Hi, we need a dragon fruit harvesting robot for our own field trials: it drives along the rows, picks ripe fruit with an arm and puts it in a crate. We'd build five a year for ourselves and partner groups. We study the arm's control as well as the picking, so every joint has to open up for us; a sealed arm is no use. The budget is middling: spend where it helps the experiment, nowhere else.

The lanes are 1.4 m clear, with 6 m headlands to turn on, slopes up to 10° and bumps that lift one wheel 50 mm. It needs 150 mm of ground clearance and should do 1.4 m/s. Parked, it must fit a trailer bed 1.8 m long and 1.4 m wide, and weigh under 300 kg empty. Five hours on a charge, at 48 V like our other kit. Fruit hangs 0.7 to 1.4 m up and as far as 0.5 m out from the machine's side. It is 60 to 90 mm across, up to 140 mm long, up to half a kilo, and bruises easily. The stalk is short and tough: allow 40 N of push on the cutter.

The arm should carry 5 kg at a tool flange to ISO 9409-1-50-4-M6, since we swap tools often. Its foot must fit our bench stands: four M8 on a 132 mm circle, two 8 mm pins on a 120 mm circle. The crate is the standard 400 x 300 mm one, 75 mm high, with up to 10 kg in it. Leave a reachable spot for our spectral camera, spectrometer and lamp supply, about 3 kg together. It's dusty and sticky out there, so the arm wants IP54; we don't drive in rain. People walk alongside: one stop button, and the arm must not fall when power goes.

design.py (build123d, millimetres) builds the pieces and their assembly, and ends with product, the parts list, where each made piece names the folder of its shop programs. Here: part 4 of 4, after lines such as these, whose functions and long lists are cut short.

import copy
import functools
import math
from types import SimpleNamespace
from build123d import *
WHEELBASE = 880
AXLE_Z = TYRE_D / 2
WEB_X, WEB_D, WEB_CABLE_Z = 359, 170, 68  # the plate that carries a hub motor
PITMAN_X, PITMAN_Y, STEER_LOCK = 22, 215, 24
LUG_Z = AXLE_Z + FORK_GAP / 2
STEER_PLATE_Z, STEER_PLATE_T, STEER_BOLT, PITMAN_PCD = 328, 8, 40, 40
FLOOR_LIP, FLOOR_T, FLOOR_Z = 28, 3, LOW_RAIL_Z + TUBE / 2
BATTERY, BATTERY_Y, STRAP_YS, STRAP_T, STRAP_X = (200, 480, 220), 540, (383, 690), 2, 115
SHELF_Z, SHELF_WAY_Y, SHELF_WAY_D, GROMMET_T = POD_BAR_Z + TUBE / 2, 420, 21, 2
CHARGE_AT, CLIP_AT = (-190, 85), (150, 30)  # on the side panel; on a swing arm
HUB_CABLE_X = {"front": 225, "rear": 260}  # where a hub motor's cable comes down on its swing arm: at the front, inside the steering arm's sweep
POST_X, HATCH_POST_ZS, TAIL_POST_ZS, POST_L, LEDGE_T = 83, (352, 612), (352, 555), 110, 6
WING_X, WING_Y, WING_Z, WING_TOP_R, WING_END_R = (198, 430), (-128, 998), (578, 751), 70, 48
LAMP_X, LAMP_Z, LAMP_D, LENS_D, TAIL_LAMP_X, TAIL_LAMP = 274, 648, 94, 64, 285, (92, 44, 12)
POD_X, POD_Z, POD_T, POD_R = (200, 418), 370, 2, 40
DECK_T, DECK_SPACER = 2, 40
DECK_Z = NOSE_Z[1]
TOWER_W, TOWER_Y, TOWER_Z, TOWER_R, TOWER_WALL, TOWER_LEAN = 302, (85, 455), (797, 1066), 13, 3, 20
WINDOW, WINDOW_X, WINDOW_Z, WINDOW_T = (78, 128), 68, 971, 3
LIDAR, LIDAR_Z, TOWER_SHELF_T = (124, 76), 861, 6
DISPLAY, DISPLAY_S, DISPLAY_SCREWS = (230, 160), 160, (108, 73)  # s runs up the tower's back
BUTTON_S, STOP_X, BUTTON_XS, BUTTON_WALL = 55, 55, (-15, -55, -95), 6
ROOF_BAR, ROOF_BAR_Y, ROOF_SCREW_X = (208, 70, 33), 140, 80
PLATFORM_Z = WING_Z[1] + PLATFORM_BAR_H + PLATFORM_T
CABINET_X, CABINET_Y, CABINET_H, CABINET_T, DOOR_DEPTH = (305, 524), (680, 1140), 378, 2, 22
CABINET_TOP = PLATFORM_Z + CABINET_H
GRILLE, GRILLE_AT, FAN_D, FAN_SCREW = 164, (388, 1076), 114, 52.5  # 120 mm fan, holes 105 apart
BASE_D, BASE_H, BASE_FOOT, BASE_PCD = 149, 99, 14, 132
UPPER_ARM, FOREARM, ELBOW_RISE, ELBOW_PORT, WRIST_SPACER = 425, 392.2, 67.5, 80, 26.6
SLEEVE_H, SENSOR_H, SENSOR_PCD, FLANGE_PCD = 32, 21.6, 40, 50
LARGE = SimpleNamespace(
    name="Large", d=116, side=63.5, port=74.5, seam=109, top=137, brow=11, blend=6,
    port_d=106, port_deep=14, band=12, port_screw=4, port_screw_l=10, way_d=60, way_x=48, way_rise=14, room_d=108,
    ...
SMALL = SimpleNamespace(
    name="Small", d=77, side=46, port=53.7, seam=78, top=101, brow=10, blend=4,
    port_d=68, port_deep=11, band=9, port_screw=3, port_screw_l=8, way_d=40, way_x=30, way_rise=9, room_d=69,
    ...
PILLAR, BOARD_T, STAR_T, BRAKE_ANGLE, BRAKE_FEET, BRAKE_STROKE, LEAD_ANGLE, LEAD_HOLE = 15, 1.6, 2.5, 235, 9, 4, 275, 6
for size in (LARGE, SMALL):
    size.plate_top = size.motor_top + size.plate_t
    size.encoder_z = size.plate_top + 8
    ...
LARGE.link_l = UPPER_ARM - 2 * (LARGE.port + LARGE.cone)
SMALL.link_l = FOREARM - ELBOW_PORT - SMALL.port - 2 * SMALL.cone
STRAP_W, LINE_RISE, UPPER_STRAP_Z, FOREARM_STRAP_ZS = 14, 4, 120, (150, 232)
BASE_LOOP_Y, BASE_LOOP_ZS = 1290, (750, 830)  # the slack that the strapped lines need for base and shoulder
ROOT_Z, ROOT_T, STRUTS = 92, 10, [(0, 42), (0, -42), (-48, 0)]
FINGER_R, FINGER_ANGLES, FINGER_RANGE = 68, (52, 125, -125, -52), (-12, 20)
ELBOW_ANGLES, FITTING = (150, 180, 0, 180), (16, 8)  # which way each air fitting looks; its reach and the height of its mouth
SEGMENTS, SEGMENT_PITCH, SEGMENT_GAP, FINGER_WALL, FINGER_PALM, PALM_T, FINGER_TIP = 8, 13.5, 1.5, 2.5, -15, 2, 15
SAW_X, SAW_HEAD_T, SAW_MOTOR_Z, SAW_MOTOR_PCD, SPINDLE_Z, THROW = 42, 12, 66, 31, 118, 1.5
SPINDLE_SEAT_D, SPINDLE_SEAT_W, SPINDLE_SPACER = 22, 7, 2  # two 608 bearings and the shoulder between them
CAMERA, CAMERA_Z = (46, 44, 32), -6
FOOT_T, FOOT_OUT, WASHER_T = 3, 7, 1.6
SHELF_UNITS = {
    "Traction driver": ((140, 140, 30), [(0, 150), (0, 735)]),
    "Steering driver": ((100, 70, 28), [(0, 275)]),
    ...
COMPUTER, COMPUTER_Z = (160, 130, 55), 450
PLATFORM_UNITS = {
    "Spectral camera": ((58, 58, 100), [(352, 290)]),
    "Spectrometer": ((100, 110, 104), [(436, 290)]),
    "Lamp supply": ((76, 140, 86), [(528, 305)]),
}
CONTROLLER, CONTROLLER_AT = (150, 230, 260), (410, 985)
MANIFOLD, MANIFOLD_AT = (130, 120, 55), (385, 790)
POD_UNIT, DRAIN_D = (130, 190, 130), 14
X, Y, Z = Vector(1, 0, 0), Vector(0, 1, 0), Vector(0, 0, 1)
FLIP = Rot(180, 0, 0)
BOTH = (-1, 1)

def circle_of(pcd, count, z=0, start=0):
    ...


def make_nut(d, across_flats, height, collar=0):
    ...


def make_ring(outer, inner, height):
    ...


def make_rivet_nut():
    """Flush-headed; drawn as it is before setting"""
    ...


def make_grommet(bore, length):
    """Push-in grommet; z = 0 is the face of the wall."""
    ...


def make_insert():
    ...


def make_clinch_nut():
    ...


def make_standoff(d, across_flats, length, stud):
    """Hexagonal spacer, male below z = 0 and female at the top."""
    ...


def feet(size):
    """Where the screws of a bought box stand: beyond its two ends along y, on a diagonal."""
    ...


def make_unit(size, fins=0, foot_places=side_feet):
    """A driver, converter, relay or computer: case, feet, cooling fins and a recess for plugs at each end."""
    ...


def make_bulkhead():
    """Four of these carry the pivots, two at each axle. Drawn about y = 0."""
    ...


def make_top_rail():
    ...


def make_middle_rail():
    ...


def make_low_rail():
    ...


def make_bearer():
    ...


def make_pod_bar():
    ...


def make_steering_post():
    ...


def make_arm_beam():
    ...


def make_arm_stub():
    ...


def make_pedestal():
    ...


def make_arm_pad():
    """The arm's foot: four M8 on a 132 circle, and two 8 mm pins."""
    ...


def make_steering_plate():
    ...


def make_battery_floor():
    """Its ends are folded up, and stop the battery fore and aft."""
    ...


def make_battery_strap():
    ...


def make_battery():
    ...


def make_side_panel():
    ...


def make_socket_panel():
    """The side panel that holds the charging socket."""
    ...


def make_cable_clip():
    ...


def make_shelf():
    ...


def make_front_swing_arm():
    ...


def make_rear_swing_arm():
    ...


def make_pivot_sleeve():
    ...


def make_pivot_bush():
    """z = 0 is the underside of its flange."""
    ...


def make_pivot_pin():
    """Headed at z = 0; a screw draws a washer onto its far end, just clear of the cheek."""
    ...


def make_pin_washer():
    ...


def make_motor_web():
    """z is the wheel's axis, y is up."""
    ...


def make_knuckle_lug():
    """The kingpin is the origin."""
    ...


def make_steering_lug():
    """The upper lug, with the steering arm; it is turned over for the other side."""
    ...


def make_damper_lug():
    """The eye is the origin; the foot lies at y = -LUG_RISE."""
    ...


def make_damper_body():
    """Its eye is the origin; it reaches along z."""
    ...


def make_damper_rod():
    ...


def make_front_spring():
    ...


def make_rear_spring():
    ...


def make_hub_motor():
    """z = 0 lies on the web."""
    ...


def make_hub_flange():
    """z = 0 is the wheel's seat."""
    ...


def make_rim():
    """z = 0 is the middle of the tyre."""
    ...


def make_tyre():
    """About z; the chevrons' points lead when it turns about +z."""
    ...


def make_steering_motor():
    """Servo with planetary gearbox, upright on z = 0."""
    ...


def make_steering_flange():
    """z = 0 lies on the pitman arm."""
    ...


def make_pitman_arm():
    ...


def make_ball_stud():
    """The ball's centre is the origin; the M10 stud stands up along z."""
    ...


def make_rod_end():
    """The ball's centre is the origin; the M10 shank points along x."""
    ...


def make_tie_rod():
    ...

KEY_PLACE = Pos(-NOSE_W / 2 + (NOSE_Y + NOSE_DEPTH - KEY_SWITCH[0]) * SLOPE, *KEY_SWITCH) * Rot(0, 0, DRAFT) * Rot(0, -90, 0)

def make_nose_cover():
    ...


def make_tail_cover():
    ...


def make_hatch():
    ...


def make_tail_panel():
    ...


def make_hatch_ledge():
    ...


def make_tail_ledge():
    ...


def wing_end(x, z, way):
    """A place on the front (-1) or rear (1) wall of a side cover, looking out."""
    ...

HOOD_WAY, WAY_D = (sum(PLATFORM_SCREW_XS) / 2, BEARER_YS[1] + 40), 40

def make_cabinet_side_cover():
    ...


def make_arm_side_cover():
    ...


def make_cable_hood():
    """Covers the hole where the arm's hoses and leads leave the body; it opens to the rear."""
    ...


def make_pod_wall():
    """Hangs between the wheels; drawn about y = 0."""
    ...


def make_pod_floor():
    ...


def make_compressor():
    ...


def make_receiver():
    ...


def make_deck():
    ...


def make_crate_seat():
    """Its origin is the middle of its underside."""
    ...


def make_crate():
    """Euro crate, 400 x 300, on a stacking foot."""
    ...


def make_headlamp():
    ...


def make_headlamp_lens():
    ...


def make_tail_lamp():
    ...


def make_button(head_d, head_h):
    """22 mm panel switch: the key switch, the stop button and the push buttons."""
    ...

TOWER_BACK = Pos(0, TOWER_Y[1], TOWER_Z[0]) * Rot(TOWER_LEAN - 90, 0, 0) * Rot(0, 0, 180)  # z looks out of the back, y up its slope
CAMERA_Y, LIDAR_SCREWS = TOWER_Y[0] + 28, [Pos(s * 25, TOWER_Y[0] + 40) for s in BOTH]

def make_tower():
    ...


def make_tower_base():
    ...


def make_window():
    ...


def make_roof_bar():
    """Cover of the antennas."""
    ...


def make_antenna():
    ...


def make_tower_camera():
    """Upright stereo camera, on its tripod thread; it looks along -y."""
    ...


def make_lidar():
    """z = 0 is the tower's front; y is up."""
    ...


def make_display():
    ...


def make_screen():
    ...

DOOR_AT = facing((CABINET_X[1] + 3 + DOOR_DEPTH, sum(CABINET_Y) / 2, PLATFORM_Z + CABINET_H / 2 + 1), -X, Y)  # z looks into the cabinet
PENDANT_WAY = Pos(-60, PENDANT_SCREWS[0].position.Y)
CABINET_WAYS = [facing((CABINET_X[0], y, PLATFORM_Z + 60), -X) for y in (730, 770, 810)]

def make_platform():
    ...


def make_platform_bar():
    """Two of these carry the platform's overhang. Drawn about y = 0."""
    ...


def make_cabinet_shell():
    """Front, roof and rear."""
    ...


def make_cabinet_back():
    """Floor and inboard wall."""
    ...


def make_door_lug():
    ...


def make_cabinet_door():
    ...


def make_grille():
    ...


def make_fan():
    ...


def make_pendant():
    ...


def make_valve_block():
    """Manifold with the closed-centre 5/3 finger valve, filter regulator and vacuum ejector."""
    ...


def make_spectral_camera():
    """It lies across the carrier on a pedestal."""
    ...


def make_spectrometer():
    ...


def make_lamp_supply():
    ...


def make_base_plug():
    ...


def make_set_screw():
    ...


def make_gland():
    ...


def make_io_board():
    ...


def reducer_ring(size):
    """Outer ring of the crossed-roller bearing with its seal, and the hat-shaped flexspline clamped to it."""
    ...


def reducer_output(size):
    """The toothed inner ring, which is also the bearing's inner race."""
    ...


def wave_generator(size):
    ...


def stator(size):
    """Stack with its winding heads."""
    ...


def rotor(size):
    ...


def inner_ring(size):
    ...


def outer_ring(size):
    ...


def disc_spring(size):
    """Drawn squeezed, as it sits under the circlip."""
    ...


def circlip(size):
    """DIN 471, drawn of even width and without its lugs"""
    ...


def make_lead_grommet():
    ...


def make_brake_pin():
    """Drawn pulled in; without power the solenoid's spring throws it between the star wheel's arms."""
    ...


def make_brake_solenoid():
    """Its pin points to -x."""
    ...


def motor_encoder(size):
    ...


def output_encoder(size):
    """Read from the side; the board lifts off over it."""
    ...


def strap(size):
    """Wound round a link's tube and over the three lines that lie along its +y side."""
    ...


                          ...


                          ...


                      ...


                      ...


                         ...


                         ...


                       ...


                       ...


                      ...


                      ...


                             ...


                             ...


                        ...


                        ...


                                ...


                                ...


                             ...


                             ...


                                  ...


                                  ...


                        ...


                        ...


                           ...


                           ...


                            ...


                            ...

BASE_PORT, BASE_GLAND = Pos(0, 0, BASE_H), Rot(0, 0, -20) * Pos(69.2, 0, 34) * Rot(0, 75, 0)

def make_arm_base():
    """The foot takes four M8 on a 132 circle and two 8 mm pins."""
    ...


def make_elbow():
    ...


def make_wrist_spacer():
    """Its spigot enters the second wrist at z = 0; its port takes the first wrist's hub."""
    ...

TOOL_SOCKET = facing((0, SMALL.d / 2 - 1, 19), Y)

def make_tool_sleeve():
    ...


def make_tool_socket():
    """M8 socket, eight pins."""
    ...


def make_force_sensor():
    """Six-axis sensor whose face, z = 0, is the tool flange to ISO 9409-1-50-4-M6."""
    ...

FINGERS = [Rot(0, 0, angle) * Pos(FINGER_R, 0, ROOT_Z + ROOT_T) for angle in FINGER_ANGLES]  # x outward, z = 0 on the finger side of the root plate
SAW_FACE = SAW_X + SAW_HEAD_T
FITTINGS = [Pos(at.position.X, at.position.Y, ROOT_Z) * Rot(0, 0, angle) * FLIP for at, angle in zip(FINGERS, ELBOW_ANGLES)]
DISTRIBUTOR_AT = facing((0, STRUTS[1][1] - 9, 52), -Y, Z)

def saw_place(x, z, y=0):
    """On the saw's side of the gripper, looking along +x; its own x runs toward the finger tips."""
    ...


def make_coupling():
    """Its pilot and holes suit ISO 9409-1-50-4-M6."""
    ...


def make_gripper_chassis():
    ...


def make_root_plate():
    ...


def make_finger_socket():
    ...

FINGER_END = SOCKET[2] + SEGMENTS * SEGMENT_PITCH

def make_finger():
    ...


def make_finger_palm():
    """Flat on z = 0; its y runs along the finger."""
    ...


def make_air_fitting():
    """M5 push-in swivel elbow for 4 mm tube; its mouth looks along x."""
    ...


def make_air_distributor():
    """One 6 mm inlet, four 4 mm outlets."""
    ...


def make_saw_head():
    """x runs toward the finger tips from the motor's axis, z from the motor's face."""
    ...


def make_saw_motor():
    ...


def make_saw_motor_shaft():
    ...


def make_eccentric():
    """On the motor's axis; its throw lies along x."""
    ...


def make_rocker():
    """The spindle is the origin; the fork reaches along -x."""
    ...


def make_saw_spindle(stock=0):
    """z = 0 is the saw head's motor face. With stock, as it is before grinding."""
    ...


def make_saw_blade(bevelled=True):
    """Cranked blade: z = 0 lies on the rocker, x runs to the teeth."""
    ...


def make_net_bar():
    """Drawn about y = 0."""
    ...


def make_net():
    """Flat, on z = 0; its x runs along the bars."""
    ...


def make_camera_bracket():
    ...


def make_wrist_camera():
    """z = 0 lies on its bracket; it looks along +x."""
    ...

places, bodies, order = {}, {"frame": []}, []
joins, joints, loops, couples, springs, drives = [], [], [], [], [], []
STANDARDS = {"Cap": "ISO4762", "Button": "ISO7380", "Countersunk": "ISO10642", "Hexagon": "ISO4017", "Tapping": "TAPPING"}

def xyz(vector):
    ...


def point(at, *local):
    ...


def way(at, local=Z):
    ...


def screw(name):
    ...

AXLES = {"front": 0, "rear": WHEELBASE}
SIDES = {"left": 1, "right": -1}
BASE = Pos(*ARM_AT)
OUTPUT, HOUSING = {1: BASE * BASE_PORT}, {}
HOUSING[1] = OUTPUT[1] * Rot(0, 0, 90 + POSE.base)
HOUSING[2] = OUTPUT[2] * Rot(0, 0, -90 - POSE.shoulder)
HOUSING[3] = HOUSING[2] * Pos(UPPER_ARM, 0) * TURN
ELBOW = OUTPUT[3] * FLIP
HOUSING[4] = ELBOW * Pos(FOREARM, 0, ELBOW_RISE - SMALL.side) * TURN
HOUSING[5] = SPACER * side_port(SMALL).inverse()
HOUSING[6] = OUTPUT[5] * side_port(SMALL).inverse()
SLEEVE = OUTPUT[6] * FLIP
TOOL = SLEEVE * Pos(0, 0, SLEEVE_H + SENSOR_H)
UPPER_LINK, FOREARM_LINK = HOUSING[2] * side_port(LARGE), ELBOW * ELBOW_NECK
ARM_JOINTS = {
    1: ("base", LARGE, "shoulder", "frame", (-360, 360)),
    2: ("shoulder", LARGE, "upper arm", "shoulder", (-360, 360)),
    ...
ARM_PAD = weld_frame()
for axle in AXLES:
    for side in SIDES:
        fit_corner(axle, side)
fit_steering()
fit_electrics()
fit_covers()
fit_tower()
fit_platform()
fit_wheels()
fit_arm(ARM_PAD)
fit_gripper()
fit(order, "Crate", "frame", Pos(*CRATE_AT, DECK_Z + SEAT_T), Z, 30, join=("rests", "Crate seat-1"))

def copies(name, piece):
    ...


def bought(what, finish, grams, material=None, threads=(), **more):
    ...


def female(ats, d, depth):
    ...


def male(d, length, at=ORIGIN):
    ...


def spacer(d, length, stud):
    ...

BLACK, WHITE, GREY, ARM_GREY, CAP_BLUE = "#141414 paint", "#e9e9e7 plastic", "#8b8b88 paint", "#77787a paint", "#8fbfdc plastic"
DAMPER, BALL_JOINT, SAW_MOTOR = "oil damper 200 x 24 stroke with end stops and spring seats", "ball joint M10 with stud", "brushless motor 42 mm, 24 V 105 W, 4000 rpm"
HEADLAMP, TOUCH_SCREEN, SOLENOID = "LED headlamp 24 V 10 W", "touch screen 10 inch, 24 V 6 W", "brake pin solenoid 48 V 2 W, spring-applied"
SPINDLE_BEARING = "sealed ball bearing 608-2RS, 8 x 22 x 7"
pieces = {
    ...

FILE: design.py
    "Screen": bought(TOUCH_SCREEN, "#8e9ccc plastic", 100, "PC"),
    "Crate": bought("Euro crate 400 x 300 x 75", "#1b1b1b plastic", 620, "PP"),
    "Saw motor": bought(SAW_MOTOR, BLACK, 440, "aluminium 6061-T6", female(circle_of(SAW_MOTOR_PCD, 4, 0, 45), 3, 6)),
    "Spindle spacer": bought("ground spacer ring 8 x 10 x 2", "steel", 0.4, "bearing steel 100Cr6"),
    "Saw motor shaft": bought(SAW_MOTOR, "steel", 7, "steel C45"),
    "Wrist camera": bought("short-range depth camera 5 V 2 W", "#141414 paint", 60, "aluminium 6061-T6", female([Pos(0, s * 10) * FLIP for s in BOTH], 3, 6)),
    "Air fitting": bought("push-in swivel elbow M5 with sealing ring, for 4 mm tube", "black plastic", 5, "brass C360", male(5, 5)),
    "Air distributor": bought("push-in distributor, 6 mm to 4 x 4 mm", "black plastic", 18, "PBT-GF30"),
    "Pillar": spacer(3, PILLAR, 6), "Long pillar": spacer(3, PILLAR, 12), "Cover post": spacer(6, POST_L, 8), "Deck post": spacer(5, DECK_SPACER, 8), "Door post": spacer(5, DOOR_DEPTH + 1, 8),
    "Cam bearing": bought("sealed ball bearing 6801-2RS, 12 x 21 x 5", "steel", 6, "bearing steel 100Cr6"),
    "Bearing 608 outer ring": bought(SPINDLE_BEARING, "steel", 8.5, "bearing steel 100Cr6"),
    "Bearing 608 inner ring": bought(SPINDLE_BEARING, "steel", 3.5, "bearing steel 100Cr6"),
    "Lock nut M8": {"bought": "ISO7040 M8"}, "Lock nut M10": {"bought": "ISO7040 M10"}, "Thin nut M10": {"bought": "ISO4035 M10"}, "Thin nut M12": {"bought": "ISO4035 M12"},
    "Washer M4": bought("large washer M4, 12 across, ISO 7093", "zinc steel", 0.8, "steel DC01"),
    "Large washer M6": bought("large washer M6, 18 across, ISO 7093", "blackened steel", 3, "steel DC01"),
    "Sealing washer M3": {"bought": "NYLON M3"}, "Insert M5": {"bought": "INSERT M5x8"}, "Clinch nut M4": {"bought": "CLINCH M4"}, "Set screw": {"bought": "ISO4026 M3x6"},
    **{name: {"bought": f"ISO2338 {name.split()[1]}"} for name in places if name.startswith("Dowel")},
    **{name: {"bought": f"{STANDARDS[name.split()[0]]} {name.split()[2]}"} for name in places if name.split()[1:2] == ["screw"] and name != "Set screw"},
}


# ---- Cables and hoses
# Rails
#   48 V, 80 A, each pole a single core of 16 mm2: battery > main fuse > two-pole contactor > branch fuses > two traction drivers (40 A each), steering driver (10 A) and arm controller (15 A)
#   58 V, 20 A: charging socket > the battery's protection board
#   24 V, 16 A: 10 A fuse > key switch > converter > safety relay, IO board, lamp supply and both computers, whose ports feed lidar, display and spectral camera
#   48 V, 12 A: arm controller > base plug > the six joint boards in a chain, with RS-485; each makes its own 12 V and 3.3 V
#   5 V, 1 A a port: the computers' USB ports
# Loads and inputs
#   four hub motors with their brakes and encoders: front and rear traction driver, one hybrid cable each along the swing arms
#   steering motor with brake and encoder: steering driver
#   six joint motors and brake solenoids: the joint's own board, which also reads its two encoder rings
#   force sensor and tool socket: the last joint board
#   saw motor, pendant and cabinet fan: arm controller
#   headlamps, tail lamps, compressor, finger valve and push buttons: IO board
#   tower cameras, lidar, antenna, display, motor drivers and IO board: front computer
#   wrist camera, spectral camera and arm controller: rear computer; spectrometer: lamp supply, and its data through the spectral camera
#   stop button: safety relay, which drops the contactor and the arm controller's safety inputs; the brakes close without power
# Air: compressor > receiver > valve block > distributor > four fingers
cables = []
RED, DARK, SLATE, TEAL, SKY, MILKY = "#c8202c rubber", "black rubber", "#77777a rubber", "#1f6f78 plastic", "#6fb4d8 plastic", "#dcdcd8 plastic"


def cable(d, finish, *legs, r=None):
    """Each leg is a body and the corners that lie on it; corners are rounded to r, or as widely as they have room for."""
    corners_ = [(body, Vector(p)) for body, *points in legs for p in points]
    ways = [(b - a) for (_, a), (_, b) in zip(corners_, corners_[1:])]
    wish = [0] + [(r or 1e4) * math.tan(math.radians(a.get_angle(b)) / 2) + 1e-6 for a, b in zip(ways, ways[1:])] + [0]
    through = [(*corners_[0], ways[0])]
    for k, (body, corner) in enumerate(corners_[1:-1], 1):
        trim = wish[k] * min(1, ways[k - 1].length / (wish[k - 1] + wish[k]), ways[k].length / (wish[k] + wish[k + 1]))
        through += [(body, corner - ways[k - 1].normalized() * trim, ways[k - 1]), (body, corner + ways[k].normalized() * trim, ways[k])]
    through.append((*corners_[-1], ways[-1]))
    through = [p for p, before in zip(through, [None] + through) if not before or (p[1] - before[1]).length > 0.5]
    cables.append({"d": d, "finish": finish, "through": [[body, xyz(p), xyz(along.normalized())] for body, p, along in through]})


def lead(d, finish, *points):
    """A cable that is tied to the frame."""
    cable(d, finish, ("frame", *points), r=4 * d)


def hang(d, finish, *points):
    cable(d, finish, ("frame", *points))


def within(at, *points):
    return [(at * Pos(p)).position for p in points]


def plug(name, end, across=0, copy_=0):
    """The socket at the front (-1) or rear (1) end of a bought box."""
    size = {"Computer": COMPUTER, "Arm controller": CONTROLLER}.get(name) or SHELF_UNITS[name][0]
    return point(places[name][copy_], across, end * (size[1] / 2 - 5), size[2] - 10)


def io_plug(x, y):
    return point(places["IO board"][0], x, y, BOARD_T + 8)


def rise(at, z):
    return [at, (at[0], at[1], z)]


def drop(at, z):
    return rise(at, z)[::-1]


def arch(d, finish, a, b, z):
    lead(d, finish, *rise(a, z), *drop(b, z))


def from_computer(copy_, across, z):
    """Out of its upper socket and through the windows of both bulkheads; at the rear it passes under the arm's beam."""
    x, y, low = plug("Computer", 1, across, copy_)
    if copy_:
        return [(x, y, low), (x, y + 32, low), (x, y + 32, 598), (x, WHEELBASE - 40, 598), (x, WHEELBASE - 42, z), (x, WHEELBASE - 90, z)]
    return [(x, y, low), (x, y - 32, low), (x, y - 32, z), (x, 62, z)]


def wire_power():
    top = FLOOR_Z + FLOOR_T + BATTERY[2] + 12
    plus, minus = ((s * 60, BATTERY_Y - 85, top) for s in (1, -1))
    lead(8, RED, *rise(plus, 535), (6, SHELF_WAY_Y, 560), (6, SHELF_WAY_Y, 690), *drop(plug("Fuse box", 1, -4), 690))
    lead(8, DARK, *rise(minus, 535), (-6, SHELF_WAY_Y, 560), (-6, SHELF_WAY_Y, 700), *drop(plug("Contactor", 1, 4), 700))
    socket = within(places["Charging socket"][0], (0, 0, -30), (0, 0, -62))
    lead(6, DARK, *socket, (*tuple(socket[1])[:2], 540), *drop((60, BATTERY_Y - 205, top), 540))
    arch(8, RED, plug("Fuse box", -1, -19), plug("Contactor", 1, -10), 710)
    arch(8, RED, plug("Contactor", -1, 14), plug("Fuse box", 1, 8), 692)
    arch(8, DARK, plug("Contactor", -1, -5), plug("Fuse box", -1, -10), 704)
    arch(9, DARK, plug("Fuse box", -1, 0), plug("Traction driver", 1, -25), 712)
    arch(9, DARK, plug("Fuse box", 1, -16), plug("Traction driver", -1, -20, 1), 700)
    arch(6, DARK, plug("Fuse box", -1, 9), plug("Steering driver", 1, -15), 690)
    key = within(KEY_PLACE, (0, 5, -30), (0, 5, -150), (0, -5, -30), (0, -5, -140))
    lead(5, RED, *rise(plug("Fuse box", -1, 18), 676), (-40, 80, 676), (*tuple(key[1])[:2], 676), key[1], key[0])
    lead(5, RED, key[2], key[3], (*tuple(key[3])[:2], 668), (-50, 80, 668), (-20, 330, 684), *drop(plug("Converter", -1, -30), 684))
    lead(5, DARK, *rise(plug("Contactor", 1, 14), 688), *drop(plug("Converter", -1, -12), 688))
    arch(6, DARK, plug("Converter", 1, -40), io_plug(-46, 0), 670)
    arch(4, DARK, plug("Converter", 1, -46), plug("Safety relay", -1, 8), 692)
    arch(4, DARK, plug("Safety relay", -1, -8), plug("Contactor", 1, -16), 696)
    lead(5, DARK, *from_computer(0, 36, 680), *drop(plug("Converter", -1, 40), 680))
    lead(5, DARK, *from_computer(1, -28, 680), *drop(plug("Converter", 1, 40), 680))


def wire_carrier():
    for copy_, (axle, y) in enumerate(AXLES.items()):
        k = 1 - 2 * copy_  # toward the middle of the carrier
        for side, s in SIDES.items():
            swing, top = f"{axle} {side} swing arm", AXLE_Z + WEB_CABLE_Z
            motor = swing if copy_ else f"{axle} {side} knuckle"
            joined = (s * (HUB_CABLE_X[axle] - 35), y + k * CLIP_AT[1], LUG_Z - 4)
            cable(8, RED, (motor, (s * (WEB_X - 4), y, top), (s * (WEB_X - 34), y, top), (s * (WEB_X - 64), y + k * 12, top + 30)), (swing, (s * HUB_CABLE_X[axle], joined[1], joined[2]), joined))
            cable(8, DARK, (swing, joined, (s * 100, joined[1], joined[2])), ("frame", (s * 100, y + k * 40, 500), (s * 50, y + k * 40, 590), (s * 50, y + k * 40, 660), *drop(plug("Traction driver", -k, s * 14, copy_), 660)), r=26)
    lead(6, DARK, *rise((0, PITMAN_Y, STEER_PLATE_Z + STEER_PLATE_T + 195), 590), (140, 260, 590), (140, 260, 660), *drop(plug("Steering driver", -1, 20), 660))
    for s in BOTH:
        head, tail = within(wing_end(s * LAMP_X, LAMP_Z, -1), (0, 0, -16), (0, 0, -200)), within(wing_end(s * TAIL_LAMP_X, LAMP_Z, 1), (0, 0, -14), (0, 0, -45))
        lead(4, DARK, *head, (s * 108, 90, 675), (s * 108, 540, 675), *drop(io_plug(-17 + 2 * s, 28), 675 + 3 * s))
        lead(4, DARK, *tail, (s * TAIL_LAMP_X, 930, 705), (s * TAIL_LAMP_X, 815, 705), (s * 190, 812, 672), (s * 100, 790, 672), *drop(io_plug(2 * s, 28), 684))
    lead(6, DARK, *rise(io_plug(-34, 28), 700), (-60, 560, 700), (-130, 535, 660), (-300, 535, 660), (-304, 530, POD_Z + 3 + POD_UNIT[2]))
    for target, across, z in ((plug("Traction driver", -1), 0, 647), (plug("Steering driver", -1, -20), -10, 650), (io_plug(32, -30), 44, 664)):
        lead(4, SLATE, *from_computer(0, across, z), *[(100, 200, 690), (100, 540, 690)] * (across > 0), *drop(target, 690 if across > 0 else z))
    arch(4, SLATE, plug("Traction driver", 1, 25), plug("Traction driver", -1, 20, 1), 706)


def wire_tower():
    def up_through_deck(x, y, z):
        return [(x, y, z), (x, y, DECK_Z + 55)]

    for s in BOTH:
        socket = (s * WINDOW_X, CAMERA_Y + 16, WINDOW_Z)
        lead(4, DARK, *from_computer(0, s * 20, 645), (s * 20, 100, 680), *up_through_deck(s * 40, 205, 680), (socket[0], 205, WINDOW_Z), socket)
    lead(5, DARK, *from_computer(0, 10, 676), (10, 210, 676), (10, 210, LIDAR_Z), (10, TOWER_Y[0] + 60, LIDAR_Z))
    lead(3, DARK, *from_computer(0, -30, 676), *up_through_deck(-10, 205, 676), (0, 200, 980), (0, ROOF_BAR_Y + 22, 1020), (0, ROOF_BAR_Y + 22, TOWER_Z[1] + 14), (0, ROOF_BAR_Y + 10, TOWER_Z[1] + 10))
    lead(6, DARK, *from_computer(0, 28, 652), (40, 120, 690), *up_through_deck(25, 255, 690), *within(TOWER_BACK, (-25, DISPLAY_S, -90), (-25, DISPLAY_S, -28)))
    lead(5, DARK, *rise(plug("Safety relay", -1), 704), *up_through_deck(-50, 295, 704), *within(TOWER_BACK, (STOP_X, BUTTON_S, -70), (STOP_X, BUTTON_S, -30)))
    for k, x in enumerate(BUTTON_XS):
        lead(3, DARK, *rise(io_plug(8 + 2 * k, -30), 700), *up_through_deck(20 + 12 * k, 298, 700), *within(TOWER_BACK, (x, BUTTON_S, -60), (x, BUTTON_S, -30)))


def to_platform(k, z, top):
    """Through the k-th place in the hole of side cover and platform."""
    x, y, _ = point(Pos(*HOOD_WAY) * circle_of(26, 9)[k])
    return [(110, y + 20, z), (x, y, z), (x, y, WING_Z[1] - 10), (x, y, PLATFORM_Z + 4), (x, y, top)]


def into_cabinet(gland, dz, across, z):
    (x, y, low), socket = point(CABINET_WAYS[gland], 0, 0, 0), plug("Arm controller", -1, across)
    return [(x - 55, y, low + dz), (x - 21, y, low + dz), (x + 11, y, low + dz), (x + 45, y, low + dz), (x + 45, y + 10, z), *drop(socket, z)]


def wire_platform():
    lead(8, DARK, *rise(plug("Fuse box", 1, 19), 700), (72, 480, 700), *to_platform(0, 672, 840), (240, 640, 840), *into_cabinet(0, -2, -40, 1085))
    lead(4, DARK, *rise(plug("Safety relay", 1), 700), (60, 540, 700), *to_platform(1, 664, 852), (240, 640, 852), *into_cabinet(0, 4.2, -28, 1095))
    lead(5, SLATE, *from_computer(1, -38, 668), *to_platform(2, 668, 830), (228, 640, 830), *into_cabinet(2, 3.3, -16, 1105))
    camera, spectrometer, supply = (Pos(*ats[0], PLATFORM_Z) for _, ats in PLATFORM_UNITS.values())
    lead(5, DARK, *from_computer(1, -4, 676), *to_platform(6, 660, 815), (236, 380, 815), (236, 290, 852), *within(camera, (-78, 0, 68)))
    hang(7, SLATE, *rise(plug("Converter", -1, 20), 680), *to_platform(7, 680, 1060), (330, 400, 1050), (640, 300, 900), (580, 150, 850), *within(supply, (14, -115, 66), (14, -80, 66)))
    hang(6, MILKY, *within(supply, (-6, -80, 16), (-6, -125, 16), (50, -130, 110), (56, -125, -30)), *within(spectrometer, (40, -125, -10), (-20, -110, 48), (-20, -67, 48)))
    hang(4, SLATE, *within(spectrometer, (4, -67, 28), (4, -100, 28), (-40, -110, -20)), *within(camera, (0, -80, 30), (0, -29, 30)))
    valves = Pos(*MANIFOLD_AT, CABINET_TOP)
    arch(3, SLATE, io_plug(34, 28), io_plug(15, 28), 656)  # the second coil's pair joins the valves' cable
    hang(4, SLATE, *rise(io_plug(19, 28), 690), *to_platform(8, 655, 840), (440, 660, 870), (440, 665, 1170), *within(valves, (70, -100, 100), (42, -100, MANIFOLD[2] + 52), (42, -57, MANIFOLD[2] + 52)))
    lead(4, DARK, *rise(plug("Arm controller", -1, 10), 1110), (GRILLE_AT[0] + 56, 760, 1110), (GRILLE_AT[0] + 56, CABINET_Y[0] + 27, 1110))
    lead(6, DARK, *within(DOOR_AT * PENDANT_WAY, (0, 0, 0), (0, 0, 45)), (504, 850, 1080), *drop(plug("Arm controller", -1, 30), 1080))
    coil = [(x + 5 * k, 640 + 14 * k, z) for k in range(3) for x, z in ((205, 800), (205, 1030), (330 - 12 * k, 1000), (300 - 12 * k, 800))][1:-2]
    hang(9, SLATE, *into_cabinet(1, 0, 40, 1075)[::-1], (225, 700, 800), *coil, (230, 760, 800), (190, 880, 800), (-190, 900, 800), *within(BASE * BASE_GLAND, (0, 0, 110), (0, 0, 24)))
    head, tank = (-304, 500, POD_Z + 3 + POD_UNIT[2]), POD_Z + 13 + POD_UNIT[2]
    lead(6, SKY, *rise(head, 590), *drop((304, 495, tank), 590))
    hang(6, MILKY, *rise((304, 425, tank), 600), *to_platform(5, 650, 1000)[1:], (170, 620, 1230), (240, 690, 1400), *within(valves, (-34, -130, 190), (-34, -100, MANIFOLD[2] + 52), (-34, -57, MANIFOLD[2] + 52)))
    return valves


def wire_joint(k):
    """Motor and brake leads; and the two ways from the board, out of the side port and down the cable tube."""
    _, size, held, *_ = ARM_JOINTS[k]
    at, d, rim, top = HOUSING[k], (5, 3.2)[size is SMALL], size.board_d / 2, size.board_z + BOARD_T + 5
    mid, apex = (size.seat_d / 2 + rim + 2) / 2, top + (21, 15)[size is SMALL]
    polar = lambda r, angle, z: (at * Rot(0, 0, angle) * Pos(r, 0, z)).position
    stem, under = size.stator_d / 2 - 5, size.board_z - 5
    cable(d / 2 + 0.2, RED, (held, polar(stem, LEAD_ANGLE, size.stator_z[1]), polar(stem, LEAD_ANGLE, size.plate_top + 4), polar(rim - 3, LEAD_ANGLE, under), polar(rim - 3, LEAD_ANGLE, top + 3), polar(rim - 9, LEAD_ANGLE - 10, top + 9),
                     polar(mid, 243, top + 9), polar(mid, 243, top)), r=8)
    cable(1.5, DARK, (held, polar(size.brake_r + 4, BRAKE_ANGLE + 8, size.plate_top + 7), polar(rim - 2, LEAD_ANGLE - 5, size.plate_top + 7), polar(rim - 2, LEAD_ANGLE - 5, top + 4), polar(mid, 295, top + 4), polar(mid, 295, top - 3)), r=5)
    inward, onward = (38, -38) if k < 3 else (-38, 38)
    by_tube = [polar(mid, inward, top), polar(mid, inward, apex), polar(0, 0, apex), polar(0, 0, size.side)]
    by_port = [polar(mid, onward, top), polar(mid, onward, apex - 3), polar(rim - 1.5, 0, apex - 4), polar(rim - 1.5, 0, size.board_z), polar(rim + 5, 0, size.plate_top + 2), polar(rim + 5, 0, size.side), polar(size.port, 0, size.side)]
    return SimpleNamespace(d=d, tube=(held, *by_tube), port=(held, *by_port), back_tube=(held, *by_tube[::-1]), back_port=(held, *by_port[::-1]))


def wire_arm():
    way_ = {k: wire_joint(k) for k in ARM_JOINTS}
    cable(5, DARK, ("frame", *within(BASE * BASE_GLAND, (0, 0, -12), (0, 0, -40)), *within(BASE, (0, 0, 24), (0, 0, BASE_H))), way_[1].back_tube, r=16)
    cable(5, DARK, way_[1].port, way_[2].back_tube, r=16)
    cable(5, DARK, way_[2].port, way_[3].back_port, r=16)
    cable(3.2, DARK, way_[3].tube, ("forearm", *within(ELBOW, (0, 0, ELBOW_RISE))), way_[4].back_port, r=12)
    cable(3.2, DARK, way_[4].tube, way_[5].back_port, r=12)
    cable(3.2, DARK, way_[5].tube, way_[6].back_port, r=12)
    cable(3.2, DARK, way_[6].tube, ("hand", *within(SLEEVE, (0, 0, SLEEVE_H - 3))), r=12)
    cable(2, DARK, ("hand", *within(SLEEVE, (0, 4, SLEEVE_H - 3), (0, 4, 19)), *within(SLEEVE * TOOL_SOCKET, (0, 0, -8))), r=6)


def dress_arm(k):
    """The k-th of the three lines that leave the hood and are strapped to the arm, with a loop at each joint."""
    x, y, upper, fore = -HOOD_WAY[0] + 10 * (k - 1), HOOD_WAY[1], LARGE.link_d / 2 + LINE_RISE, SMALL.link_d / 2 + LINE_RISE
    return [("frame", (-110, y + 8 * k, 662), (x, y, 662), (x, y, WING_Z[1] - 4), (x, y, WING_Z[1] + 16), (x, y + 20, WING_Z[1] + 16), (x, y + 80, WING_Z[1] + 14), (x - 25, 620, WING_Z[1] + 8), (x - 25, 900, WING_Z[1] + 10), (x, 1130, WING_Z[1] + 30),
             *[(x + 10, BASE_LOOP_Y - 8 * k, z - 8 * k) for z in BASE_LOOP_ZS]),
            ("upper arm", *within(UPPER_LINK, (8 * k - 8, upper + 27, 55), *[(8 * k - 8, upper, UPPER_STRAP_Z + dz) for dz in (-30, -2, STRAP_W + 2, 50)], (8 * k - 8, upper + 32, 300), (90 + 8 * k, 150, 400))),
            ("forearm", *within(FOREARM_LINK, (8 * k - 8, -130, -70), *[(8 * k - 8, -fore, z) for z in (90, FOREARM_STRAP_ZS[0] - 2, FOREARM_STRAP_ZS[1] + STRAP_W + 2, 268)], (8 * k - 20, -fore - 37, 345), (8 * k - 14, -10, 395), (8 * k + 10, 45, 372)))]


def wire_gripper(valves):
    inlet = within(TOOL * DISTRIBUTOR_AT, (-70, 0, 10), (-26, 0, 10))
    cable(6, TEAL, ("frame", *within(valves, (-38, -72, 26), (-38, -105, 26)), (250, 670, 1150), (235, 600, 950), *to_platform(4, 662, 820)[::-1]), *dress_arm(0), ("hand", *inlet))
    camera = within(TOOL * saw_place(SAW_FACE + 8, CAMERA_Z), (-90, 0, 14), (-CAMERA[2] / 2, 0, 14))
    cable(5, TEAL, ("frame", *from_computer(1, 30, 668), (-40, 700, 690), (-40, 540, 690)), *dress_arm(1), ("hand", *within(TOOL, (40, -70, -100)), *camera))
    split_at = within(TOOL, (-16, -70, -60), (-26, -68, -25))
    cable(6, DARK, ("frame", *into_cabinet(2, -2.8, -4, 1115)[::-1], (220, 640, 815), *to_platform(3, 662, 815)[::-1]), *dress_arm(2), ("hand", *split_at))
    for s in BOTH:
        cable(4, RED, ("hand", split_at[1], *within(TOOL, (-36, -66, 10), (-105 + 6 * s, -45, 40), (-75, -40, 58 + 4 * s), (-22, -40, SAW_MOTOR_Z + 3 * s), (-22, -21, SAW_MOTOR_Z + 3 * s))))
    level = ROOT_Z - FITTING[1]
    round_the_back = ([(-4, -98, level - 2), (-74, -80, 64), (-78, 0, 64), (-72, 80, 64), (-5, 82, level)], [(-32, -90, level), (-70, -66, 72), (-72, 0, 72), (-84, 30, 70), (-86, 54, 76)], [], [])
    for fitting, (side, height), over in zip(FITTINGS, ((1, 15), (-1, 15), (-1, 5), (1, 5)), round_the_back):
        outlet = (DISTRIBUTOR_AT * Pos(20, 0, height)).position + X * (6.5 * side)
        mouth = within(fitting, *[(FITTING[0] + 16, 0, FITTING[1])] * bool(over), (FITTING[0], 0, FITTING[1]))
        cable(4, SKY, ("hand", *within(TOOL, outlet, (outlet.X, outlet.Y, level), *over, *mouth)))


wire_power()
wire_carrier()
wire_tower()
wire_arm()
wire_gripper(wire_platform())


if __name__ == "__main__":
    assembly = Compound(children=[
        *copies("Bulkhead", make_bulkhead()),  # Bulkhead
        *copies("Low rail", make_low_rail()),  # Low rail
        *copies("Middle rail", make_middle_rail()),  # Middle rail
        places["Battery floor"][0] * make_battery_floor(),  # Battery floor-1
        *copies("Steering post", make_steering_post()),  # Steering post
        places["Steering plate"][0] * make_steering_plate(),  # Steering plate-1
        *copies("Damper lug", make_damper_lug()),  # Damper lug
        *copies("Pod bar", make_pod_bar()),  # Pod bar
        *copies("Top rail", make_top_rail()),  # Top rail
        *copies("Bearer", make_bearer()),  # Bearer
        places["Arm beam"][0] * make_arm_beam(),  # Arm beam-1
        places["Arm stub"][0] * make_arm_stub(),  # Arm stub-1
        places["Pedestal"][0] * make_pedestal(),  # Pedestal-1
        places["Arm pad"][0] * make_arm_pad(),  # Arm pad-1
        *copies("Rivet nut M5", make_rivet_nut()),  # Rivet nut M5
        *copies("Front swing arm", make_front_swing_arm()),  # Front swing arm
        *copies("Pivot sleeve", make_pivot_sleeve()),  # Pivot sleeve
        *copies("Cable clip", make_cable_clip()),  # Cable clip
        *copies("Pivot bush", make_pivot_bush()),  # Pivot bush
        *copies("Pivot pin", make_pivot_pin()),  # Pivot pin
        *copies("Pin washer", make_pin_washer()),  # Pin washer
        *copies("Hexagon screw M10x20", screw("Hexagon screw M10x20")),  # Hexagon screw M10x20
        *copies("Damper body", make_damper_body()),  # Damper body
        *copies("Front spring", make_front_spring()),  # Front spring
        *copies("Damper rod", make_damper_rod()),  # Damper rod
        *copies("Cap screw M8x45", screw("Cap screw M8x45")),  # Cap screw M8x45
        *copies("Lock nut M8", make_nut(8, 13, 6.8, 2.4)),  # Lock nut M8
        *copies("Motor web", make_motor_web()),  # Motor web
        *copies("Knuckle lug", make_knuckle_lug()),  # Knuckle lug
        *copies("Steering lug", make_steering_lug()),  # Steering lug
        *copies("Hub motor", make_hub_motor()),  # Hub motor
        *copies("Hub flange", make_hub_flange()),  # Hub flange
        *copies("Cap screw M8x20", screw("Cap screw M8x20")),  # Cap screw M8x20
        *copies("Rear swing arm", make_rear_swing_arm()),  # Rear swing arm
        *copies("Rear spring", make_rear_spring()),  # Rear spring
        places["Steering motor"][0] * make_steering_motor(),  # Steering motor-1
        places["Steering flange"][0] * make_steering_flange(),  # Steering flange-1
        *copies("Cap screw M8x16", screw("Cap screw M8x16")),  # Cap screw M8x16
        places["Pitman arm"][0] * make_pitman_arm(),  # Pitman arm-1
        *copies("Cap screw M6x16", screw("Cap screw M6x16")),  # Cap screw M6x16
        *copies("Tie rod", make_tie_rod()),  # Tie rod
        *copies("Rod end", make_rod_end()),  # Rod end
        *copies("Ball stud", make_ball_stud()),  # Ball stud
        *copies("Thin nut M10", make_nut(10, 16, 5)),  # Thin nut M10
        *copies("Lock nut M10", make_nut(10, 16, 8.4, 3)),  # Lock nut M10
        places["Battery"][0] * make_battery(),  # Battery-1
        *copies("Battery strap", make_battery_strap()),  # Battery strap
        *copies("Cap screw M5x10", screw("Cap screw M5x10")),  # Cap screw M5x10
        places["Shelf"][0] * make_shelf(),  # Shelf-1
        *copies("Clinch nut M4", make_clinch_nut()),  # Clinch nut M4
        places["Shelf grommet"][0] * make_grommet(SHELF_WAY_D, 6),  # Shelf grommet-1
        *copies("Traction driver", make_unit(SHELF_UNITS["Traction driver"][0], 8)),  # Traction driver
        *copies("Cap screw M4x10", screw("Cap screw M4x10")),  # Cap screw M4x10
        places["Steering driver"][0] * make_unit(SHELF_UNITS["Steering driver"][0], 8),  # Steering driver-1
        places["Contactor"][0] * make_unit(SHELF_UNITS["Contactor"][0]),  # Contactor-1
        places["Fuse box"][0] * make_unit(SHELF_UNITS["Fuse box"][0]),  # Fuse box-1
        places["Converter"][0] * make_unit(SHELF_UNITS["Converter"][0], 8),  # Converter-1
        places["Safety relay"][0] * make_unit(SHELF_UNITS["Safety relay"][0]),  # Safety relay-1
        *copies("Pillar", make_standoff(3, 5.5, PILLAR, 6)),  # Pillar
        places["IO board"][0] * make_io_board(),  # IO board-1
        *copies("Cap screw M3x6", screw("Cap screw M3x6")),  # Cap screw M3x6
        *copies("Button screw M5x10", screw("Button screw M5x10")),  # Button screw M5x10
        *copies("Computer", make_unit(COMPUTER, 10)),  # Computer
        *copies("Cap screw M4x8", screw("Cap screw M4x8")),  # Cap screw M4x8
        places["Side panel"][0] * make_side_panel(),  # Side panel-1
        *copies("Button screw M5x8", screw("Button screw M5x8")),  # Button screw M5x8
        *copies("Pod wall", make_pod_wall()),  # Pod wall
        *copies("Pod floor", make_pod_floor()),  # Pod floor
        places["Compressor"][0] * make_compressor(),  # Compressor-1
        places["Socket panel"][0] * make_socket_panel(),  # Socket panel-1
        places["Charging socket"][0] * make_button(26, 12),  # Charging socket-1
        *copies("Panel nut M22", make_nut(22, 27, 5)),  # Panel nut M22
        places["Receiver"][0] * make_receiver(),  # Receiver-1
        places["Cabinet side cover"][0] * make_cabinet_side_cover(),  # Cabinet side cover-1
        *copies("Headlamp", make_headlamp()),  # Headlamp
        *copies("Headlamp lens", make_headlamp_lens()),  # Headlamp lens
        *copies("Thin nut M20", make_nut(20, 24, 5)),  # Thin nut M20
        *copies("Tail lamp", make_tail_lamp()),  # Tail lamp
        *copies("Thin nut M12", make_nut(12, 18, 6)),  # Thin nut M12
        places["Arm side cover"][0] * make_arm_side_cover(),  # Arm side cover-1
        places["Cable hood"][0] * make_cable_hood(),  # Cable hood-1
        *copies("Button screw M5x16", screw("Button screw M5x16")),  # Button screw M5x16
        *copies("Cover post", make_standoff(6, 13, POST_L, 8)),  # Cover post
        places["Nose cover"][0] * make_nose_cover(),  # Nose cover-1
        places["Hatch ledge"][0] * make_hatch_ledge(),  # Hatch ledge-1
        places["Key switch"][0] * make_button(20, 18),  # Key switch-1
        *copies("Countersunk screw M6x16", screw("Countersunk screw M6x16")),  # Countersunk screw M6x16
        places["Hatch"][0] * make_hatch(),  # Hatch-1
        *copies("Large washer M6", make_ring(18, 6.4, WASHER_T)),  # Large washer M6
        *copies("Button screw M6x20", screw("Button screw M6x20")),  # Button screw M6x20
        places["Tail cover"][0] * make_tail_cover(),  # Tail cover-1
        places["Tail ledge"][0] * make_tail_ledge(),  # Tail ledge-1
        places["Tail panel"][0] * make_tail_panel(),  # Tail panel-1
        *copies("Deck post", make_standoff(5, 10, DECK_SPACER, 8)),  # Deck post
        places["Deck"][0] * make_deck(),  # Deck-1
        places["Tower base"][0] * make_tower_base(),  # Tower base-1
        places["Crate seat"][0] * make_crate_seat(),  # Crate seat-1
        *copies("Button screw M5x12", screw("Button screw M5x12")),  # Button screw M5x12
        *copies("Button screw M4x8", screw("Button screw M4x8")),  # Button screw M4x8
        places["Tower"][0] * make_tower(),  # Tower-1
        *copies("Window", make_window()),  # Window
        *copies("Tower camera", make_tower_camera()),  # Tower camera
        places["Lidar"][0] * make_lidar(),  # Lidar-1
        *copies("Cap screw M4x12", screw("Cap screw M4x12")),  # Cap screw M4x12
        places["Antenna"][0] * make_antenna(),  # Antenna-1
        places["Roof bar"][0] * make_roof_bar(),  # Roof bar-1
        *copies("Tapping screw 3.5x13", screw("Tapping screw 3.5x13")),  # Tapping screw 3.5x13
        places["Stop button"][0] * make_button(40, 30),  # Stop button-1
        *copies("Push button", make_button(22, 10)),  # Push button
        places["Display"][0] * make_display(),  # Display-1
        places["Screen"][0] * make_screen(),  # Screen-1
        *copies("Platform bar", make_platform_bar()),  # Platform bar
        places["Platform"][0] * make_platform(),  # Platform-1
        places["Platform grommet"][0] * make_grommet(WAY_D, 6),  # Platform grommet-1
        *copies("Cap screw M5x45", screw("Cap screw M5x45")),  # Cap screw M5x45
        places["Spectral camera"][0] * make_spectral_camera(),  # Spectral camera-1
        places["Spectrometer"][0] * make_spectrometer(),  # Spectrometer-1
        places["Lamp supply"][0] * make_lamp_supply(),  # Lamp supply-1
        places["Cabinet shell"][0] * make_cabinet_shell(),  # Cabinet shell-1
        places["Cabinet back"][0] * make_cabinet_back(),  # Cabinet back-1
        *copies("Door lug", make_door_lug()),  # Door lug
        places["Fan"][0] * make_fan(),  # Fan-1
        places["Grille"][0] * make_grille(),  # Grille-1
        *copies("Button screw M4x20", screw("Button screw M4x20")),  # Button screw M4x20
        *copies("Cable gland", make_gland()),  # Cable gland
        places["Valve block"][0] * make_valve_block(),  # Valve block-1
        places["Arm controller"][0] * make_unit(CONTROLLER, 0, feet),  # Arm controller-1
        *copies("Door post", make_standoff(5, 10, DOOR_DEPTH + 1, 8)),  # Door post
        places["Cabinet door"][0] * make_cabinet_door(),  # Cabinet door-1
        places["Pendant"][0] * make_pendant(),  # Pendant-1
        *copies("Rim", make_rim()),  # Rim
        *copies("Tyre", make_tyre()),  # Tyre
        *copies("Hexagon screw M10x16", screw("Hexagon screw M10x16")),  # Hexagon screw M10x16
        *copies("Dowel 8x20", make_ring(8, 0, 20)),  # Dowel 8x20
        places["Arm base"][0] * make_arm_base(),  # Arm base-1
        *copies("Cap screw M8x25", screw("Cap screw M8x25")),  # Cap screw M8x25
        places["Base plug"][0] * make_base_plug(),  # Base plug-1
        *copies("Large housing", make_large_housing()),  # Large housing
        *copies("Bearing 6805 outer ring", outer_ring(LARGE)),  # Bearing 6805 outer ring
        *copies("Bearing 6805 inner ring", inner_ring(LARGE)),  # Bearing 6805 inner ring
        *copies("Large stator", stator(LARGE)),  # Large stator
        *copies("Large shaft", make_large_shaft()),  # Large shaft
        *copies("Large rotor", rotor(LARGE)),  # Large rotor
        *copies("Large bearing plate", make_large_bearing_plate()),  # Large bearing plate
        *copies("Lead grommet", make_lead_grommet()),  # Lead grommet
        *copies("Brake solenoid", make_brake_solenoid()),  # Brake solenoid
        *copies("Brake pin", make_brake_pin()),  # Brake pin
        *copies("Cap screw M2.5x6", screw("Cap screw M2.5x6")),  # Cap screw M2.5x6
        *copies("Long pillar", make_standoff(3, 5.5, PILLAR, 12)),  # Long pillar
        *copies("Large friction washer", make_large_friction_washer()),  # Large friction washer
        *copies("Large star wheel", make_large_star_wheel()),  # Large star wheel
        *copies("Large disc spring", disc_spring(LARGE)),  # Large disc spring
        *copies("Large circlip", circlip(LARGE)),  # Large circlip
        *copies("Large motor encoder", motor_encoder(LARGE)),  # Large motor encoder

        *copies("Large reducer ring", reducer_ring(LARGE)),  # Large reducer ring
        *copies("Large reducer output", reducer_output(LARGE)),  # Large reducer output
        *copies("Large wave generator", wave_generator(LARGE)),  # Large wave generator
        *copies("Cap screw M5x30", screw("Cap screw M5x30")),  # Cap screw M5x30
        *copies("Large hub", make_large_hub()),  # Large hub
        *copies("Large cable tube", make_large_cable_tube()),  # Large cable tube
        *copies("Cap screw M5x16", screw("Cap screw M5x16")),  # Cap screw M5x16
        *copies("Large output encoder", output_encoder(LARGE)),  # Large output encoder
        *copies("Large board", make_large_board()),  # Large board
        *copies("Large gasket", make_large_gasket()),  # Large gasket
        *copies("Large cap", make_large_cap()),  # Large cap
        *copies("Sealing washer M3", make_ring(7, 3.2, 0.5)),  # Sealing washer M3
        *copies("Cap screw M3x20", screw("Cap screw M3x20")),  # Cap screw M3x20
        *copies("Countersunk screw M4x10", screw("Countersunk screw M4x10")),  # Countersunk screw M4x10
        *copies("Large band", make_large_band()),  # Large band
        places["Large link tube"][0] * make_large_link_tube(),  # Large link tube-1
        *copies("Large link end", make_large_link_end()),  # Large link end
        places["Elbow"][0] * make_elbow(),  # Elbow-1
        places["Small link tube"][0] * make_small_link_tube(),  # Small link tube-1
        *copies("Small link end", make_small_link_end()),  # Small link end
        *copies("Countersunk screw M3x8", screw("Countersunk screw M3x8")),  # Countersunk screw M3x8
        *copies("Small band", make_small_band()),  # Small band
        *copies("Small housing", make_small_housing()),  # Small housing
        *copies("Bearing 6803 outer ring", outer_ring(SMALL)),  # Bearing 6803 outer ring
        *copies("Bearing 6803 inner ring", inner_ring(SMALL)),  # Bearing 6803 inner ring
        *copies("Small stator", stator(SMALL)),  # Small stator
        *copies("Small shaft", make_small_shaft()),  # Small shaft
        *copies("Small rotor", rotor(SMALL)),  # Small rotor
        *copies("Small bearing plate", make_small_bearing_plate()),  # Small bearing plate
        *copies("Small friction washer", make_small_friction_washer()),  # Small friction washer
        *copies("Small star wheel", make_small_star_wheel()),  # Small star wheel
        *copies("Small disc spring", disc_spring(SMALL)),  # Small disc spring
        *copies("Small circlip", circlip(SMALL)),  # Small circlip
        *copies("Small motor encoder", motor_encoder(SMALL)),  # Small motor encoder
        *copies("Small reducer ring", reducer_ring(SMALL)),  # Small reducer ring
        *copies("Small reducer output", reducer_output(SMALL)),  # Small reducer output
        *copies("Small wave generator", wave_generator(SMALL)),  # Small wave generator
        *copies("Cap screw M3x25", screw("Cap screw M3x25")),  # Cap screw M3x25
        *copies("Small hub", make_small_hub()),  # Small hub
        *copies("Small cable tube", make_small_cable_tube()),  # Small cable tube
        *copies("Cap screw M3x12", screw("Cap screw M3x12")),  # Cap screw M3x12
        *copies("Small output encoder", output_encoder(SMALL)),  # Small output encoder
        *copies("Small board", make_small_board()),  # Small board
        *copies("Small gasket", make_small_gasket()),  # Small gasket
        *copies("Small cap", make_small_cap()),  # Small cap
        *copies("Cap screw M3x10", screw("Cap screw M3x10")),  # Cap screw M3x10
        places["Wrist spacer"][0] * make_wrist_spacer(),  # Wrist spacer-1
        places["Tool sleeve"][0] * make_tool_sleeve(),  # Tool sleeve-1
        places["Force sensor"][0] * make_force_sensor(),  # Force sensor-1
        places["Tool socket"][0] * make_tool_socket(),  # Tool socket-1
        places["Upper arm strap"][0] * strap(LARGE),  # Upper arm strap-1
        *copies("Forearm strap", strap(SMALL)),  # Forearm strap
        places["Dowel 6x12"][0] * make_ring(6, 0, 12),  # Dowel 6x12-1
        places["Coupling"][0] * make_coupling(),  # Coupling-1
        places["Gripper chassis"][0] * make_gripper_chassis(),  # Gripper chassis-1
        places["Root plate"][0] * make_root_plate(),  # Root plate-1
        *copies("Insert M5", make_insert()),  # Insert M5
        *copies("Tapping screw 4.2x19", screw("Tapping screw 4.2x19")),  # Tapping screw 4.2x19
        *copies("Finger", make_finger()),  # Finger
        *copies("Finger palm", make_finger_palm()),  # Finger palm
        *copies("Finger socket", make_finger_socket()),  # Finger socket
        *copies("Tapping screw 2.9x19", screw("Tapping screw 2.9x19")),  # Tapping screw 2.9x19
        *copies("Air fitting", make_air_fitting()),  # Air fitting
        places["Saw head"][0] * make_saw_head(),  # Saw head-1
        places["Saw motor"][0] * make_saw_motor(),  # Saw motor-1
        places["Saw motor shaft"][0] * make_saw_motor_shaft(),  # Saw motor shaft-1
        places["Eccentric"][0] * make_eccentric(),  # Eccentric-1
        places["Set screw"][0] * make_set_screw(),  # Set screw-1
        places["Cam bearing"][0] * make_ring(21, 12, 5),  # Cam bearing-1
        *copies("Bearing 608 outer ring", make_ring(SPINDLE_SEAT_D, 12.2, SPINDLE_SEAT_W)),  # Bearing 608 outer ring
        *copies("Bearing 608 inner ring", make_ring(12.1, 8, SPINDLE_SEAT_W)),  # Bearing 608 inner ring
        places["Spindle spacer"][0] * make_ring(10, 8.1, SPINDLE_SPACER),  # Spindle spacer-1
        places["Saw spindle"][0] * make_saw_spindle(),  # Saw spindle-1
        places["Washer M4"][0] * make_ring(12, 4.3, 1),  # Washer M4-1
        places["Button screw M4x6"][0] * screw("Button screw M4x6"),  # Button screw M4x6-1
        places["Rocker"][0] * make_rocker(),  # Rocker-1
        places["Dowel 3x8"][0] * make_ring(3, 0, 8),  # Dowel 3x8-1
        places["Saw blade"][0] * make_saw_blade(),  # Saw blade-1
        places["Hexagon screw M6x8"][0] * screw("Hexagon screw M6x8"),  # Hexagon screw M6x8-1
        places["Camera bracket"][0] * make_camera_bracket(),  # Camera bracket-1
        places["Wrist camera"][0] * make_wrist_camera(),  # Wrist camera-1
        *copies("Tapping screw 3.5x32", screw("Tapping screw 3.5x32")),  # Tapping screw 3.5x32
        *copies("Net bar", make_net_bar()),  # Net bar
        places["Net"][0] * make_net(),  # Net-1
        *copies("Tapping screw 2.9x9.5", screw("Tapping screw 2.9x9.5")),  # Tapping screw 2.9x9.5
        *copies("Button screw M4x12", screw("Button screw M4x12")),  # Button screw M4x12
        places["Air distributor"][0] * make_air_distributor(),  # Air distributor-1
        places["Tapping screw 2.9x13"][0] * screw("Tapping screw 2.9x13"),  # Tapping screw 2.9x13-1
        places["Crate"][0] * make_crate(),  # Crate-1
    ])

    arm = lambda *angles: {joint[0]: angle for joint, angle in zip(ARM_JOINTS.values(), angles)}
    grip = lambda angle: {f"finger {k + 1}": angle for k in range(len(FINGERS))}
    level = {f"{axle} {side} suspension": 0 for axle in AXLES for side in SIDES}
    product = {
        "name": "Dragon fruit harvesting robot",
        "yearly": 5,
        "pieces": pieces,
        "bodies": bodies,
        "joins": joins,
        "joints": joints,
        "loops": loops,
        "couples": couples,
        "springs": springs,
        "drives": drives,
        "tools": [{"on": "Force sensor-1", "at": point(TOOL), "payload_kg": 5}],  # the arm's rating, of which the gripper itself takes 1.8 kg
        "rolls": {"along": [0, -1, 0], "wheels": [[f"{axle} {side} wheel", f"Tyre-{2 * a + b + 1}"] for a, axle in enumerate(AXLES) for b, side in enumerate(SIDES)]},
        "cables": cables,
        "order": order,
        "show": [
            {"move": {"roll": 250, "steering": 14, **level}, "seconds": 0.8},
            {"move": {"roll": 450, "steering": 0, **level}, "seconds": 0.6},
            {"move": {**arm(37, -71, -39, -111, 12, 40), **grip(FINGER_RANGE[0])}, "seconds": 1.3},
            {"move": arm(35, -84, -32, -117, 10, 40), "seconds": 0.4},
            {"move": grip(10), "seconds": 0.4},
            {"move": {"saw": 1440}, "seconds": 0.7, "steady": True},
            {"move": arm(37, -71, -39, -111, 40, 0), "seconds": 0.4},
            {"move": arm(145, -69, -38, -49, 0, -60), "seconds": 1.2},
            {"move": grip(0), "seconds": 0.3},
        ],
        "carries": [{"on": ["Crate-1"], "newtons": 100}],
        "spec": {
            "grams": 250000,
            "volts": 48,
            "watts": 450,  # an estimate, as is the battery's size
            "run_hours": 5,
            "mates": [["Force sensor-1", "PCD 50"], ["Arm base-1", "PCD 132"]],
            "loads": [{"on": "Saw blade-1", "newtons": 40, "way": way(TOOL, -Z)}, *[{"in": f"Finger-{k + 1}", "bar": 3} for k in range(len(FINGERS))]],
            # A finger is a dead end, which fills and empties through its fitting; "out" is its last chamber
            "flows": [{"of": "air", "bar": 3, "in": point(TOOL * at, 0, 0, 12), "out": point(TOOL * at, FINGER_PALM + 7, 0, FINGER_END - 6), "bore": 2} for at in FINGERS],
        },
    }
